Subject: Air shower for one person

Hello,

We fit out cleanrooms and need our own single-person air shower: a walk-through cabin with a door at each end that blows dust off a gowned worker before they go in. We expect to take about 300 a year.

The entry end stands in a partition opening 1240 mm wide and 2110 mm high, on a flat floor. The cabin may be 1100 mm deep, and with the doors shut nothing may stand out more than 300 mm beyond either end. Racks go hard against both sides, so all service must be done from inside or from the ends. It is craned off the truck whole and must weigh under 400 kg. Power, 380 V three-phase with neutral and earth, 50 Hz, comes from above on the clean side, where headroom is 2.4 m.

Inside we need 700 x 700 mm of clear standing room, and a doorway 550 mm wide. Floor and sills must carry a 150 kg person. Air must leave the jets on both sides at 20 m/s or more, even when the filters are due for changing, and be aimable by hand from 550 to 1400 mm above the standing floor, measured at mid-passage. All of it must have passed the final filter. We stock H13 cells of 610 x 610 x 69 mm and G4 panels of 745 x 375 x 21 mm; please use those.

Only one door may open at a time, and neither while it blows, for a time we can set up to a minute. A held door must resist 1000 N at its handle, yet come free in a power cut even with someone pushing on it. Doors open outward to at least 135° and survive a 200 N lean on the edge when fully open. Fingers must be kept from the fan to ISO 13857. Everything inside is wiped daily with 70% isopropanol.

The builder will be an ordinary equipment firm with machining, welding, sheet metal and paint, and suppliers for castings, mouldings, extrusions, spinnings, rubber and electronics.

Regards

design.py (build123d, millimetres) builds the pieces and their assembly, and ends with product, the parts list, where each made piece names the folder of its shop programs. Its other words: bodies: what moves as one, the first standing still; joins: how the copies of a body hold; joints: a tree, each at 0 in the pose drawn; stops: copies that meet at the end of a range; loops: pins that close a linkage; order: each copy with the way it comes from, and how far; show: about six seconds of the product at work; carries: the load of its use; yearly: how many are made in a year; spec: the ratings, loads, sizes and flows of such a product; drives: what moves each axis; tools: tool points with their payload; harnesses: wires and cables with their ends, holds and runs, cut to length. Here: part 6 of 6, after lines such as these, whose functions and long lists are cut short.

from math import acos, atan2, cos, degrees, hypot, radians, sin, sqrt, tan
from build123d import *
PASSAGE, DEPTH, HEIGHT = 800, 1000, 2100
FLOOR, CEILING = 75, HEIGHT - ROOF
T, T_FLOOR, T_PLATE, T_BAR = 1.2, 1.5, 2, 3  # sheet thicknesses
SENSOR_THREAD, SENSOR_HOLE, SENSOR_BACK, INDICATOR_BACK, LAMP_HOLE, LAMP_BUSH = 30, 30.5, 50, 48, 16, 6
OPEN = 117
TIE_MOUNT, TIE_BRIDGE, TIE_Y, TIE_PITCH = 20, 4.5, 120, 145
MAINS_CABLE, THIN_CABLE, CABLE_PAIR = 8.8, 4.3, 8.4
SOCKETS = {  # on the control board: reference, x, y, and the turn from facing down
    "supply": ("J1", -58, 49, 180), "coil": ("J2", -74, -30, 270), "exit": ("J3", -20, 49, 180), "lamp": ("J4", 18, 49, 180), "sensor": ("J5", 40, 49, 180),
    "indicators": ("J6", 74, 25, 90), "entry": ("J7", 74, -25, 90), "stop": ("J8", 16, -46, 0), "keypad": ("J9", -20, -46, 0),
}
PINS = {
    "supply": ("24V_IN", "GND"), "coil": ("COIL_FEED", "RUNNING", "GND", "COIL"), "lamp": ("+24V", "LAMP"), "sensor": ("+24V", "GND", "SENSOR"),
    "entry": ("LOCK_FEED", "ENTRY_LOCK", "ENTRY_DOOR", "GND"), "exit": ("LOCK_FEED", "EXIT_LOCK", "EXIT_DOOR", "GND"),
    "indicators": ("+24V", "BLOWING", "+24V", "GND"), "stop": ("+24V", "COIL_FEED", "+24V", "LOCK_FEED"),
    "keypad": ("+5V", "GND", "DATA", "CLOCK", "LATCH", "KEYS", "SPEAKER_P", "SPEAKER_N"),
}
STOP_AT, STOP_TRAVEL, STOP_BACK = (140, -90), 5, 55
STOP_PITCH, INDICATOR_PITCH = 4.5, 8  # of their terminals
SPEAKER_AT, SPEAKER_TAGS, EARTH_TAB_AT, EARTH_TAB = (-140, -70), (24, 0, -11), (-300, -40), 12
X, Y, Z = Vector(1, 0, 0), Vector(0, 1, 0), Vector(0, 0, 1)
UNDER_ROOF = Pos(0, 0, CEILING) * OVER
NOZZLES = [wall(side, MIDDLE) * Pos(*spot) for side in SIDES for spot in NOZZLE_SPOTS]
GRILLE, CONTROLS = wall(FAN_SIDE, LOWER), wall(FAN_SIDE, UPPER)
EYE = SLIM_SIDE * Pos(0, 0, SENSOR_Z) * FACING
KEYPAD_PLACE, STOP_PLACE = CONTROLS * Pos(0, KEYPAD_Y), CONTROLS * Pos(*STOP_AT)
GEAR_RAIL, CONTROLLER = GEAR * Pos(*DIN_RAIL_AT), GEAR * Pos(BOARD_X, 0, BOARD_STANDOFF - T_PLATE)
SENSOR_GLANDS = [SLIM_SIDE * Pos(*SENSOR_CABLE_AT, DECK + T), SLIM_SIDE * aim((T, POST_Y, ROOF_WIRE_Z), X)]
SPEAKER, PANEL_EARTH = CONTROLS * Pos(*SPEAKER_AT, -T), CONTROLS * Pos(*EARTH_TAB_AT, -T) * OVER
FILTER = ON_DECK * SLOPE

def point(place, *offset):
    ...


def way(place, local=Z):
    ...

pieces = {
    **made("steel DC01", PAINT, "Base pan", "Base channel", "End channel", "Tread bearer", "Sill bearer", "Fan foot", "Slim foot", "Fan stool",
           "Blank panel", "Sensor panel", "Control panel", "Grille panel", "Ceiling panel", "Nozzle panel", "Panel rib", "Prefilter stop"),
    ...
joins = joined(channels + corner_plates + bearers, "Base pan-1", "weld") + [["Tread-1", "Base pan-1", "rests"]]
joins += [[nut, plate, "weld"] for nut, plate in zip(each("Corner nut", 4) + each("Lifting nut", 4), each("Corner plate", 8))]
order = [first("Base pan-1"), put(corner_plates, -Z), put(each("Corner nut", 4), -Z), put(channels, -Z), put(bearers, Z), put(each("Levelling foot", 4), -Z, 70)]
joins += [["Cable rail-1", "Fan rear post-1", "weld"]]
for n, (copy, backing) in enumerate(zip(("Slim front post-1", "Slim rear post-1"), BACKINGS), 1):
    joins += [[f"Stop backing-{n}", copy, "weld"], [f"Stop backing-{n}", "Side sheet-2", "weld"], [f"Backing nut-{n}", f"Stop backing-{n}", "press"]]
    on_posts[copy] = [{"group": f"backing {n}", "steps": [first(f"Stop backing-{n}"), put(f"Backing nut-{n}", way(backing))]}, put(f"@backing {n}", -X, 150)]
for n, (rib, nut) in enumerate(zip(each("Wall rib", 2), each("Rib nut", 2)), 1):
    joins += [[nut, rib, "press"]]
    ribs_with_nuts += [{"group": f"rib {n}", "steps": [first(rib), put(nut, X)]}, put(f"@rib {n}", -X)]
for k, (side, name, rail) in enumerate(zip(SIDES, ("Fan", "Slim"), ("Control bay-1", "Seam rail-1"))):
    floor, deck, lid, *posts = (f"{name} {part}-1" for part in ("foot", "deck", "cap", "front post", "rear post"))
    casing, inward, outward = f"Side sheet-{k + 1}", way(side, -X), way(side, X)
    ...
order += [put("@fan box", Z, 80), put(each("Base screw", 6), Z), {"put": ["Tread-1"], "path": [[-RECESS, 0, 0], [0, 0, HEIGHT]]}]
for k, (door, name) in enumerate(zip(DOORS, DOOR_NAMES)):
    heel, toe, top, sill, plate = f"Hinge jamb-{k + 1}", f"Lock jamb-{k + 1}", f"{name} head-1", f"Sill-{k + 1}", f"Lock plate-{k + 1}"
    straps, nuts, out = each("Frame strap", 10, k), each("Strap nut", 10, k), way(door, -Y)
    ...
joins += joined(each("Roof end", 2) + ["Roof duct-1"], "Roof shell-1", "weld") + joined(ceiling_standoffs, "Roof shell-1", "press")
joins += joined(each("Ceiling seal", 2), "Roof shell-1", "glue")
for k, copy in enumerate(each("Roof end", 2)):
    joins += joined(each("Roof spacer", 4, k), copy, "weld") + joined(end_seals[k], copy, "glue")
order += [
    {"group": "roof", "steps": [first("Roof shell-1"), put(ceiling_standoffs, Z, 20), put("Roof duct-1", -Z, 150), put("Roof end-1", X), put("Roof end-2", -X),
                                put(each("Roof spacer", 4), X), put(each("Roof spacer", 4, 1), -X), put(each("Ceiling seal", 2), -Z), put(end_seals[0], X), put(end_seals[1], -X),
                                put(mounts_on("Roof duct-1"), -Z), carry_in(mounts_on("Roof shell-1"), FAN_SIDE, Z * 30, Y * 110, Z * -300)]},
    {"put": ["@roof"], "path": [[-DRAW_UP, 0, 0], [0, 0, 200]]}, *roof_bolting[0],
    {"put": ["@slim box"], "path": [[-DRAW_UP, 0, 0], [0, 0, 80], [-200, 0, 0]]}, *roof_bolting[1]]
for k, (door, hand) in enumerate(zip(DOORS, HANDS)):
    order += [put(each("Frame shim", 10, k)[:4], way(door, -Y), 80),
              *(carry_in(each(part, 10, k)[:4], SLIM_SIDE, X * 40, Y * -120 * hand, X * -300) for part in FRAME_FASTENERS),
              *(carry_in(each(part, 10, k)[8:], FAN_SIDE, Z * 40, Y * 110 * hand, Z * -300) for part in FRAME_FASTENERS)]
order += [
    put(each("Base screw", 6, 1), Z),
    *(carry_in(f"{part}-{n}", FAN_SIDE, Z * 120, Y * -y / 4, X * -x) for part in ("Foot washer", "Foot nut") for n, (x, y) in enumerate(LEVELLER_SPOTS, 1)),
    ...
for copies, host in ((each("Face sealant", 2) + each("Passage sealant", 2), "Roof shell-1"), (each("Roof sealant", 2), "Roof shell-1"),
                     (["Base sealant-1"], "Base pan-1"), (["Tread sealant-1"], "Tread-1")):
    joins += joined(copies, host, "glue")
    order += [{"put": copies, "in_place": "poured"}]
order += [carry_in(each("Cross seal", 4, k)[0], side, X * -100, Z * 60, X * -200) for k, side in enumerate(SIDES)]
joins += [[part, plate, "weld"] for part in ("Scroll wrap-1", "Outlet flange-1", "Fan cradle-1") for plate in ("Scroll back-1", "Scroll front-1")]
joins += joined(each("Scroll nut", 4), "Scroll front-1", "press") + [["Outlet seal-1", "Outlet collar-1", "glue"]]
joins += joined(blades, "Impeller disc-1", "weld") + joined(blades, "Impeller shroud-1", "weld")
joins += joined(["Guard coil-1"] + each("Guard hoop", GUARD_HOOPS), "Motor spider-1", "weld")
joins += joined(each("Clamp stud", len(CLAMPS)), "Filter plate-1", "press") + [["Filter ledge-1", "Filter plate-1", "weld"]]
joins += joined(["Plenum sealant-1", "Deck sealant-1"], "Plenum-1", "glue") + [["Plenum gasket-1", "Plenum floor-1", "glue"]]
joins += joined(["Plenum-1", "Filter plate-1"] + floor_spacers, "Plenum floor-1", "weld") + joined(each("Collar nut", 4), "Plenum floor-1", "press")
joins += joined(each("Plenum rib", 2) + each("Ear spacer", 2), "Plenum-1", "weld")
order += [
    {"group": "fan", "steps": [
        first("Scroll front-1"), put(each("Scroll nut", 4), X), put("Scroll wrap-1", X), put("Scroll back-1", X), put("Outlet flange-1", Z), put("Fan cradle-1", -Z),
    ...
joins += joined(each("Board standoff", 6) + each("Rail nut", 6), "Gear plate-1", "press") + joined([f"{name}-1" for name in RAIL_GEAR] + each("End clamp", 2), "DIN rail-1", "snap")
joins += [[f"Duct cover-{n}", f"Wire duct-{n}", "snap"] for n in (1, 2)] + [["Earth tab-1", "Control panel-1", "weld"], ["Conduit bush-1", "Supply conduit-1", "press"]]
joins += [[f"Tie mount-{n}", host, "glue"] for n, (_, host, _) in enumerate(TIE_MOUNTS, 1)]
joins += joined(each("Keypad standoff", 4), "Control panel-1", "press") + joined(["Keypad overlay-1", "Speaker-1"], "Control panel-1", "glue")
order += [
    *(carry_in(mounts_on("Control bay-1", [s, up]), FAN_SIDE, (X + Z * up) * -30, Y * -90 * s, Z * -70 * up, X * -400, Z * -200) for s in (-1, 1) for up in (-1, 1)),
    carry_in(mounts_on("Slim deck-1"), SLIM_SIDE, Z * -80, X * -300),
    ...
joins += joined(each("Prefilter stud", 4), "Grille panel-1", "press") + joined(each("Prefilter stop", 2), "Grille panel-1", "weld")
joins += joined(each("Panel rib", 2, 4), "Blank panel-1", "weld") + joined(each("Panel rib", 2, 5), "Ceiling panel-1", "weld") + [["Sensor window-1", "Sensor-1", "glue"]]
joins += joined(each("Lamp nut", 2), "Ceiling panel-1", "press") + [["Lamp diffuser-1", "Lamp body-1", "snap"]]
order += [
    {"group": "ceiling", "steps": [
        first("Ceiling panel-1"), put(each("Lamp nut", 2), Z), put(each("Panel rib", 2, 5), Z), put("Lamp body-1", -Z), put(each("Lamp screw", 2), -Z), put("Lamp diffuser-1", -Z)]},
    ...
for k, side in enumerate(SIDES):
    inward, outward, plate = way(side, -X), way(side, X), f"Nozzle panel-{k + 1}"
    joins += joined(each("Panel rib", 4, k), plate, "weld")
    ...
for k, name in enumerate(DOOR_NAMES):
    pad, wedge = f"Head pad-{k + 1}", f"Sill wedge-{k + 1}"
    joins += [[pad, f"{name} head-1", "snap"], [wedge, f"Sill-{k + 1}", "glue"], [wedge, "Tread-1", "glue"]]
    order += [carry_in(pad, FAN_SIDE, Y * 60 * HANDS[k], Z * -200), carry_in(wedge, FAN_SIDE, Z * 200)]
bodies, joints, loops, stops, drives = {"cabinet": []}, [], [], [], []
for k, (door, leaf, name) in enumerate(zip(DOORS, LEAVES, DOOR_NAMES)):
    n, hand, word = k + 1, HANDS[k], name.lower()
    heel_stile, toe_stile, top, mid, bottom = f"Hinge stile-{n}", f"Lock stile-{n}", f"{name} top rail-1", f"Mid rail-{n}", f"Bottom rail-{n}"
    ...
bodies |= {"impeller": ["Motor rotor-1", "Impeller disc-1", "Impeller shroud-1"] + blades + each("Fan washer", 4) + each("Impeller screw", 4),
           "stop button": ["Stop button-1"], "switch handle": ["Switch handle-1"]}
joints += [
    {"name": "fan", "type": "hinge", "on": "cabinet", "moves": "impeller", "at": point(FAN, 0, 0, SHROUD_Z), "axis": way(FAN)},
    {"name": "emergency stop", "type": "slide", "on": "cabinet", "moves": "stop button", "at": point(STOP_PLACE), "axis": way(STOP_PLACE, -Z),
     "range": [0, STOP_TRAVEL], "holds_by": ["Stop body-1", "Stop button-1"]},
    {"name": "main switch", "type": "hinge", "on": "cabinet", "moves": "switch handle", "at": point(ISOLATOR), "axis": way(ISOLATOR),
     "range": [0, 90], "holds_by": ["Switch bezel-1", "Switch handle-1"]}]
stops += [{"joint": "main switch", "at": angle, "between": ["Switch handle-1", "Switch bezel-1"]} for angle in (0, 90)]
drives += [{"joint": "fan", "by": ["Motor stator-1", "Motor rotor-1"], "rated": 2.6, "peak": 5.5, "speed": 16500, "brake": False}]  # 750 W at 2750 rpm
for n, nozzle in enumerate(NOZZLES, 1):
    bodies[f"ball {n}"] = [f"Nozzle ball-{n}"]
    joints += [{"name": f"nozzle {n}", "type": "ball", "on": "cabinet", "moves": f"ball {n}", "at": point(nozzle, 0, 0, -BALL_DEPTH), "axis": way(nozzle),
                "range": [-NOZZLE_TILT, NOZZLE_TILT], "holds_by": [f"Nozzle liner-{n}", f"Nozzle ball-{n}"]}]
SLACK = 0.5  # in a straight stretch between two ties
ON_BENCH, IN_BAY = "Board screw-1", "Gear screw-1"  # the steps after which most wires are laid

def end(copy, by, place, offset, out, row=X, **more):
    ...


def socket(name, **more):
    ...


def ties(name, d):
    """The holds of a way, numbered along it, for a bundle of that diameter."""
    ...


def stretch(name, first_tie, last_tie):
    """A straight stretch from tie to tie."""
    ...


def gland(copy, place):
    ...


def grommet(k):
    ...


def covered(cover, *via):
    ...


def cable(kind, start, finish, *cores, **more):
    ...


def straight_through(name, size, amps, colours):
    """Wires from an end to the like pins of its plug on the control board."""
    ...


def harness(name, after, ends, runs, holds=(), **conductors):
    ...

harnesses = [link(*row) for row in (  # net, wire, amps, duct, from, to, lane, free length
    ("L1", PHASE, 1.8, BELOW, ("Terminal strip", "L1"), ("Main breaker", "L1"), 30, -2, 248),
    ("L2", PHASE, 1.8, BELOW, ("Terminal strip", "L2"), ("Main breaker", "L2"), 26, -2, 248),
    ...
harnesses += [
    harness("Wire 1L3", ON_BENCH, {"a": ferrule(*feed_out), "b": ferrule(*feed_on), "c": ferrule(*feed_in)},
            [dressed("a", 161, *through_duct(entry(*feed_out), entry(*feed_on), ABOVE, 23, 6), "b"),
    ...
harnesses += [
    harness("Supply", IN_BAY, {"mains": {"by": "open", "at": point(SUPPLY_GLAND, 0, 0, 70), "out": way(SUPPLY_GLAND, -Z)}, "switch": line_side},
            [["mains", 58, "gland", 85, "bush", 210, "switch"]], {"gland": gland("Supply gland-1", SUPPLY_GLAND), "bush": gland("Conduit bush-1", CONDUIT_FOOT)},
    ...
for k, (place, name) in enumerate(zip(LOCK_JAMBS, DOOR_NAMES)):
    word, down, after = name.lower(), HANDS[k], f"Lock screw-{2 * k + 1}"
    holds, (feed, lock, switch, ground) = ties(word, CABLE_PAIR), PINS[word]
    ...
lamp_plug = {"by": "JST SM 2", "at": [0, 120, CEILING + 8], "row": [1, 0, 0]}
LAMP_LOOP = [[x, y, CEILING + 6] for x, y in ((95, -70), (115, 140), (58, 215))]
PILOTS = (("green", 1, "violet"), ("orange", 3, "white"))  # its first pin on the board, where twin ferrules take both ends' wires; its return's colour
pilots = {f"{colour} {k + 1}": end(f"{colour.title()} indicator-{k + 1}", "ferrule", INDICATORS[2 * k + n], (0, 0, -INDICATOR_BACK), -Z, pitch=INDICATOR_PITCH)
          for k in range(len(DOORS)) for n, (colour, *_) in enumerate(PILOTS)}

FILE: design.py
harnesses += [
    harness("Roof", IN_BAY,
            {"lamp out": socket("lamp"), "sensor in": socket("sensor"), "lamp": lamp_plug | {"out": [0, 1, 0], "mates": "Lamp lead.plug"},
             "sensor": end("Sensor-1", "M12 4", EYE, (0, 0, -SENSOR_BACK), -Z, exit=way(EYE, -Y), fitted_in_place=True)},
            [["lamp out", 66, "roof 1", 140, *stretch("roof", 2, 3), 130, "roof 4", 106, "grommet", 118, *stretch("roof", 5, 6), 300, "lamp 1", 660, *LAMP_LOOP, "lamp"],
             ["sensor in", 66, "roof 1"],
             ["roof 6", TIE_PITCH + SLACK, *stretch("sensor", 1, 3), 135, "post", 145, *stretch("sensor", 4, 12),
              148, "deck", 140, "sensor 13", 570, point(EYE, -120, -170, -75), point(EYE, -20, -130, -75), "sensor"]],
            ties("roof", CABLE_PAIR) | ties("lamp", THIN_CABLE) | ties("sensor", THIN_CABLE)
            | {"grommet": grommet(2), "deck": gland("Sensor gland-1", SENSOR_GLANDS[0]), "post": gland("Sensor gland-2", SENSOR_GLANDS[1])},
            cables=[cable("2x0.34", "lamp out", "lamp", ("+24V", "1", "1", "red", 0.63), ("LAMP", "2", "2", "black", 0.63), d=THIN_CABLE),
                    cable("3x0.25", "sensor in", "sensor", ("+24V", "1", "1", "brown", 0.03), ("GND", "2", "3", "blue", 0.03),
                          ("SENSOR", "3", "4", "black", 0.005), d=THIN_CABLE)]),
    harness("Lamp lead", "Lamp screw-1",
            {"lamp": end("Lamp body-1", "lead", UNDER_ROOF, (0, 0, -LAMP_BUSH), -Z), "plug": lamp_plug | {"out": [0, -1, 0], "mates": "Roof.lamp"}},
            [["lamp", 140, "plug"]], wires=[["+24V", "plug.1", "lamp.1", "AWG22 red", 0.63], ["LAMP", "plug.2", "lamp.2", "AWG22 black", 0.63]]),
    harness("Indicators", IN_BAY, {"board": socket("indicators"), **pilots},
            [["board", 70, "indicators 1", 112, "indicators 2", 135, "green 1"], ["indicators 2", 75, "orange 1"],
             ["indicators 2", 122, "indicators 3", 142, *stretch("indicators", 4, 8), 142, "indicators 9", 150, "green 2"], ["indicators 9", 105, "orange 2"]],
            ties("indicators", THIN_CABLE),
            wires=[[PINS["indicators"][pin + n - 1], f"board.{pin + n}", f"{colour} {k}.{n + 1}", f"0.5 mm2 {insulation}", 0.02]
                   for k in (1, 2) for colour, pin, back in PILOTS for n, insulation in enumerate(("red", back))])]

# ---- The control panel's loom has a loop, so that it is plugged in before the panel is screwed on.
harnesses += [
    harness("Panel loom", "Pilot nut-5",
            {"keypad": {"board": "Keypad board-1", "ref": "J1"}, "stop": end("Stop body-1", "ferrule", STOP_PLACE, (0, 0, -STOP_BACK), -Z, pitch=STOP_PITCH),
             "keypad plug": socket("keypad"), "stop plug": socket("stop")},
            [covered("spiral", "keypad", 125, "panel 1", 121, "panel 2"), ["stop", 150, "panel 2"],
             covered("spiral", "panel 2", 360, point(CONTROLS, 350, -60, -50), point(CONTROLS, 260, -90, -95), "fork"),
             ["fork", 95, "keypad plug"], ["fork", 60, "stop plug"]],
            ties("panel", CABLE_PAIR) | {"fork": {"at": point(CONTROLLER, 50, SOCKETS["stop"][2], 55), "along": way(CONTROLLER, -X)}},
            wires=straight_through("keypad", "AWG24", 0.3, "red black white yellow orange violet brown grey")
            + straight_through("stop", "AWG22", 0.35, "red orange red violet")),
    harness("Speaker lead", "Pilot nut-5",
            {"speaker": end("Speaker-1", "solder", SPEAKER, SPEAKER_TAGS, X, Y, pitch=8), "plug": {"board": "Keypad board-1", "ref": "J2"}},
            [covered("twisted", "speaker", 90, "plug")],
            wires=[["SPEAKER_P", "speaker.1", "plug.1", "AWG24 brown", 0.3], ["SPEAKER_N", "speaker.2", "plug.2", "AWG24 grey", 0.3]])]

product = {
    "name": "Single-person air shower",
    "yearly": 300,
    "pieces": pieces,
    "bodies": bodies,
    "joins": joins,
    "joints": joints,
    "loops": loops,
    "stops": stops,
    "drives": drives,
    "tools": [{"on": "Tread-1", "at": [0, 0, FLOOR], "payload_kg": 150}],
    "carries": [{"on": ["Tread-1"], "newtons": 1500}, {"on": ["Sill-1"], "newtons": 1500}],
    "order": order,
    "harnesses": harnesses,
    "show": [
        {"move": {f"nozzle {n}.tilt": 18 for n in range(1, len(NOZZLES) + 1)}, "light": True, "seconds": 0.6},
        {"move": {"entry door": -OPEN}, "seconds": 1.2},
        {"move": {"fan": 2880}, "seconds": 1.4, "steady": True},
        {"move": {"exit door": 95}, "seconds": 1},
        {"move": {"exit door": 0}, "seconds": 1},
        {"move": {"entry door": 0}, "seconds": 1}],
    "spec": {
        "grams": 300000,
        "size": [None, None, HEIGHT],
        "volts": 380, "watts": 1100, "rpm": 2750, "range_c": [-5, 45],
        "flows": [{"of": "air", "bar": 0.009, "in": point(GRILLE, 0, 0, -40), "out": point(FILTER, 0, 0, -20), "bore": 40},
                  {"of": "air", "bar": 0.004, "in": point(FILTER, 0, 0, 100), "out": point(NOZZLES[-1], 0, 0, -20), "bore": 25}],
        "mates": [["Filter plate-1", "HEPA filter 610x610x69", point(FILTER), way(FILTER)],
                  ["Grille panel-1", "prefilter 745x375x21", point(GRILLE, 0, 0, -T), way(GRILLE, -Z)]],
    },
}
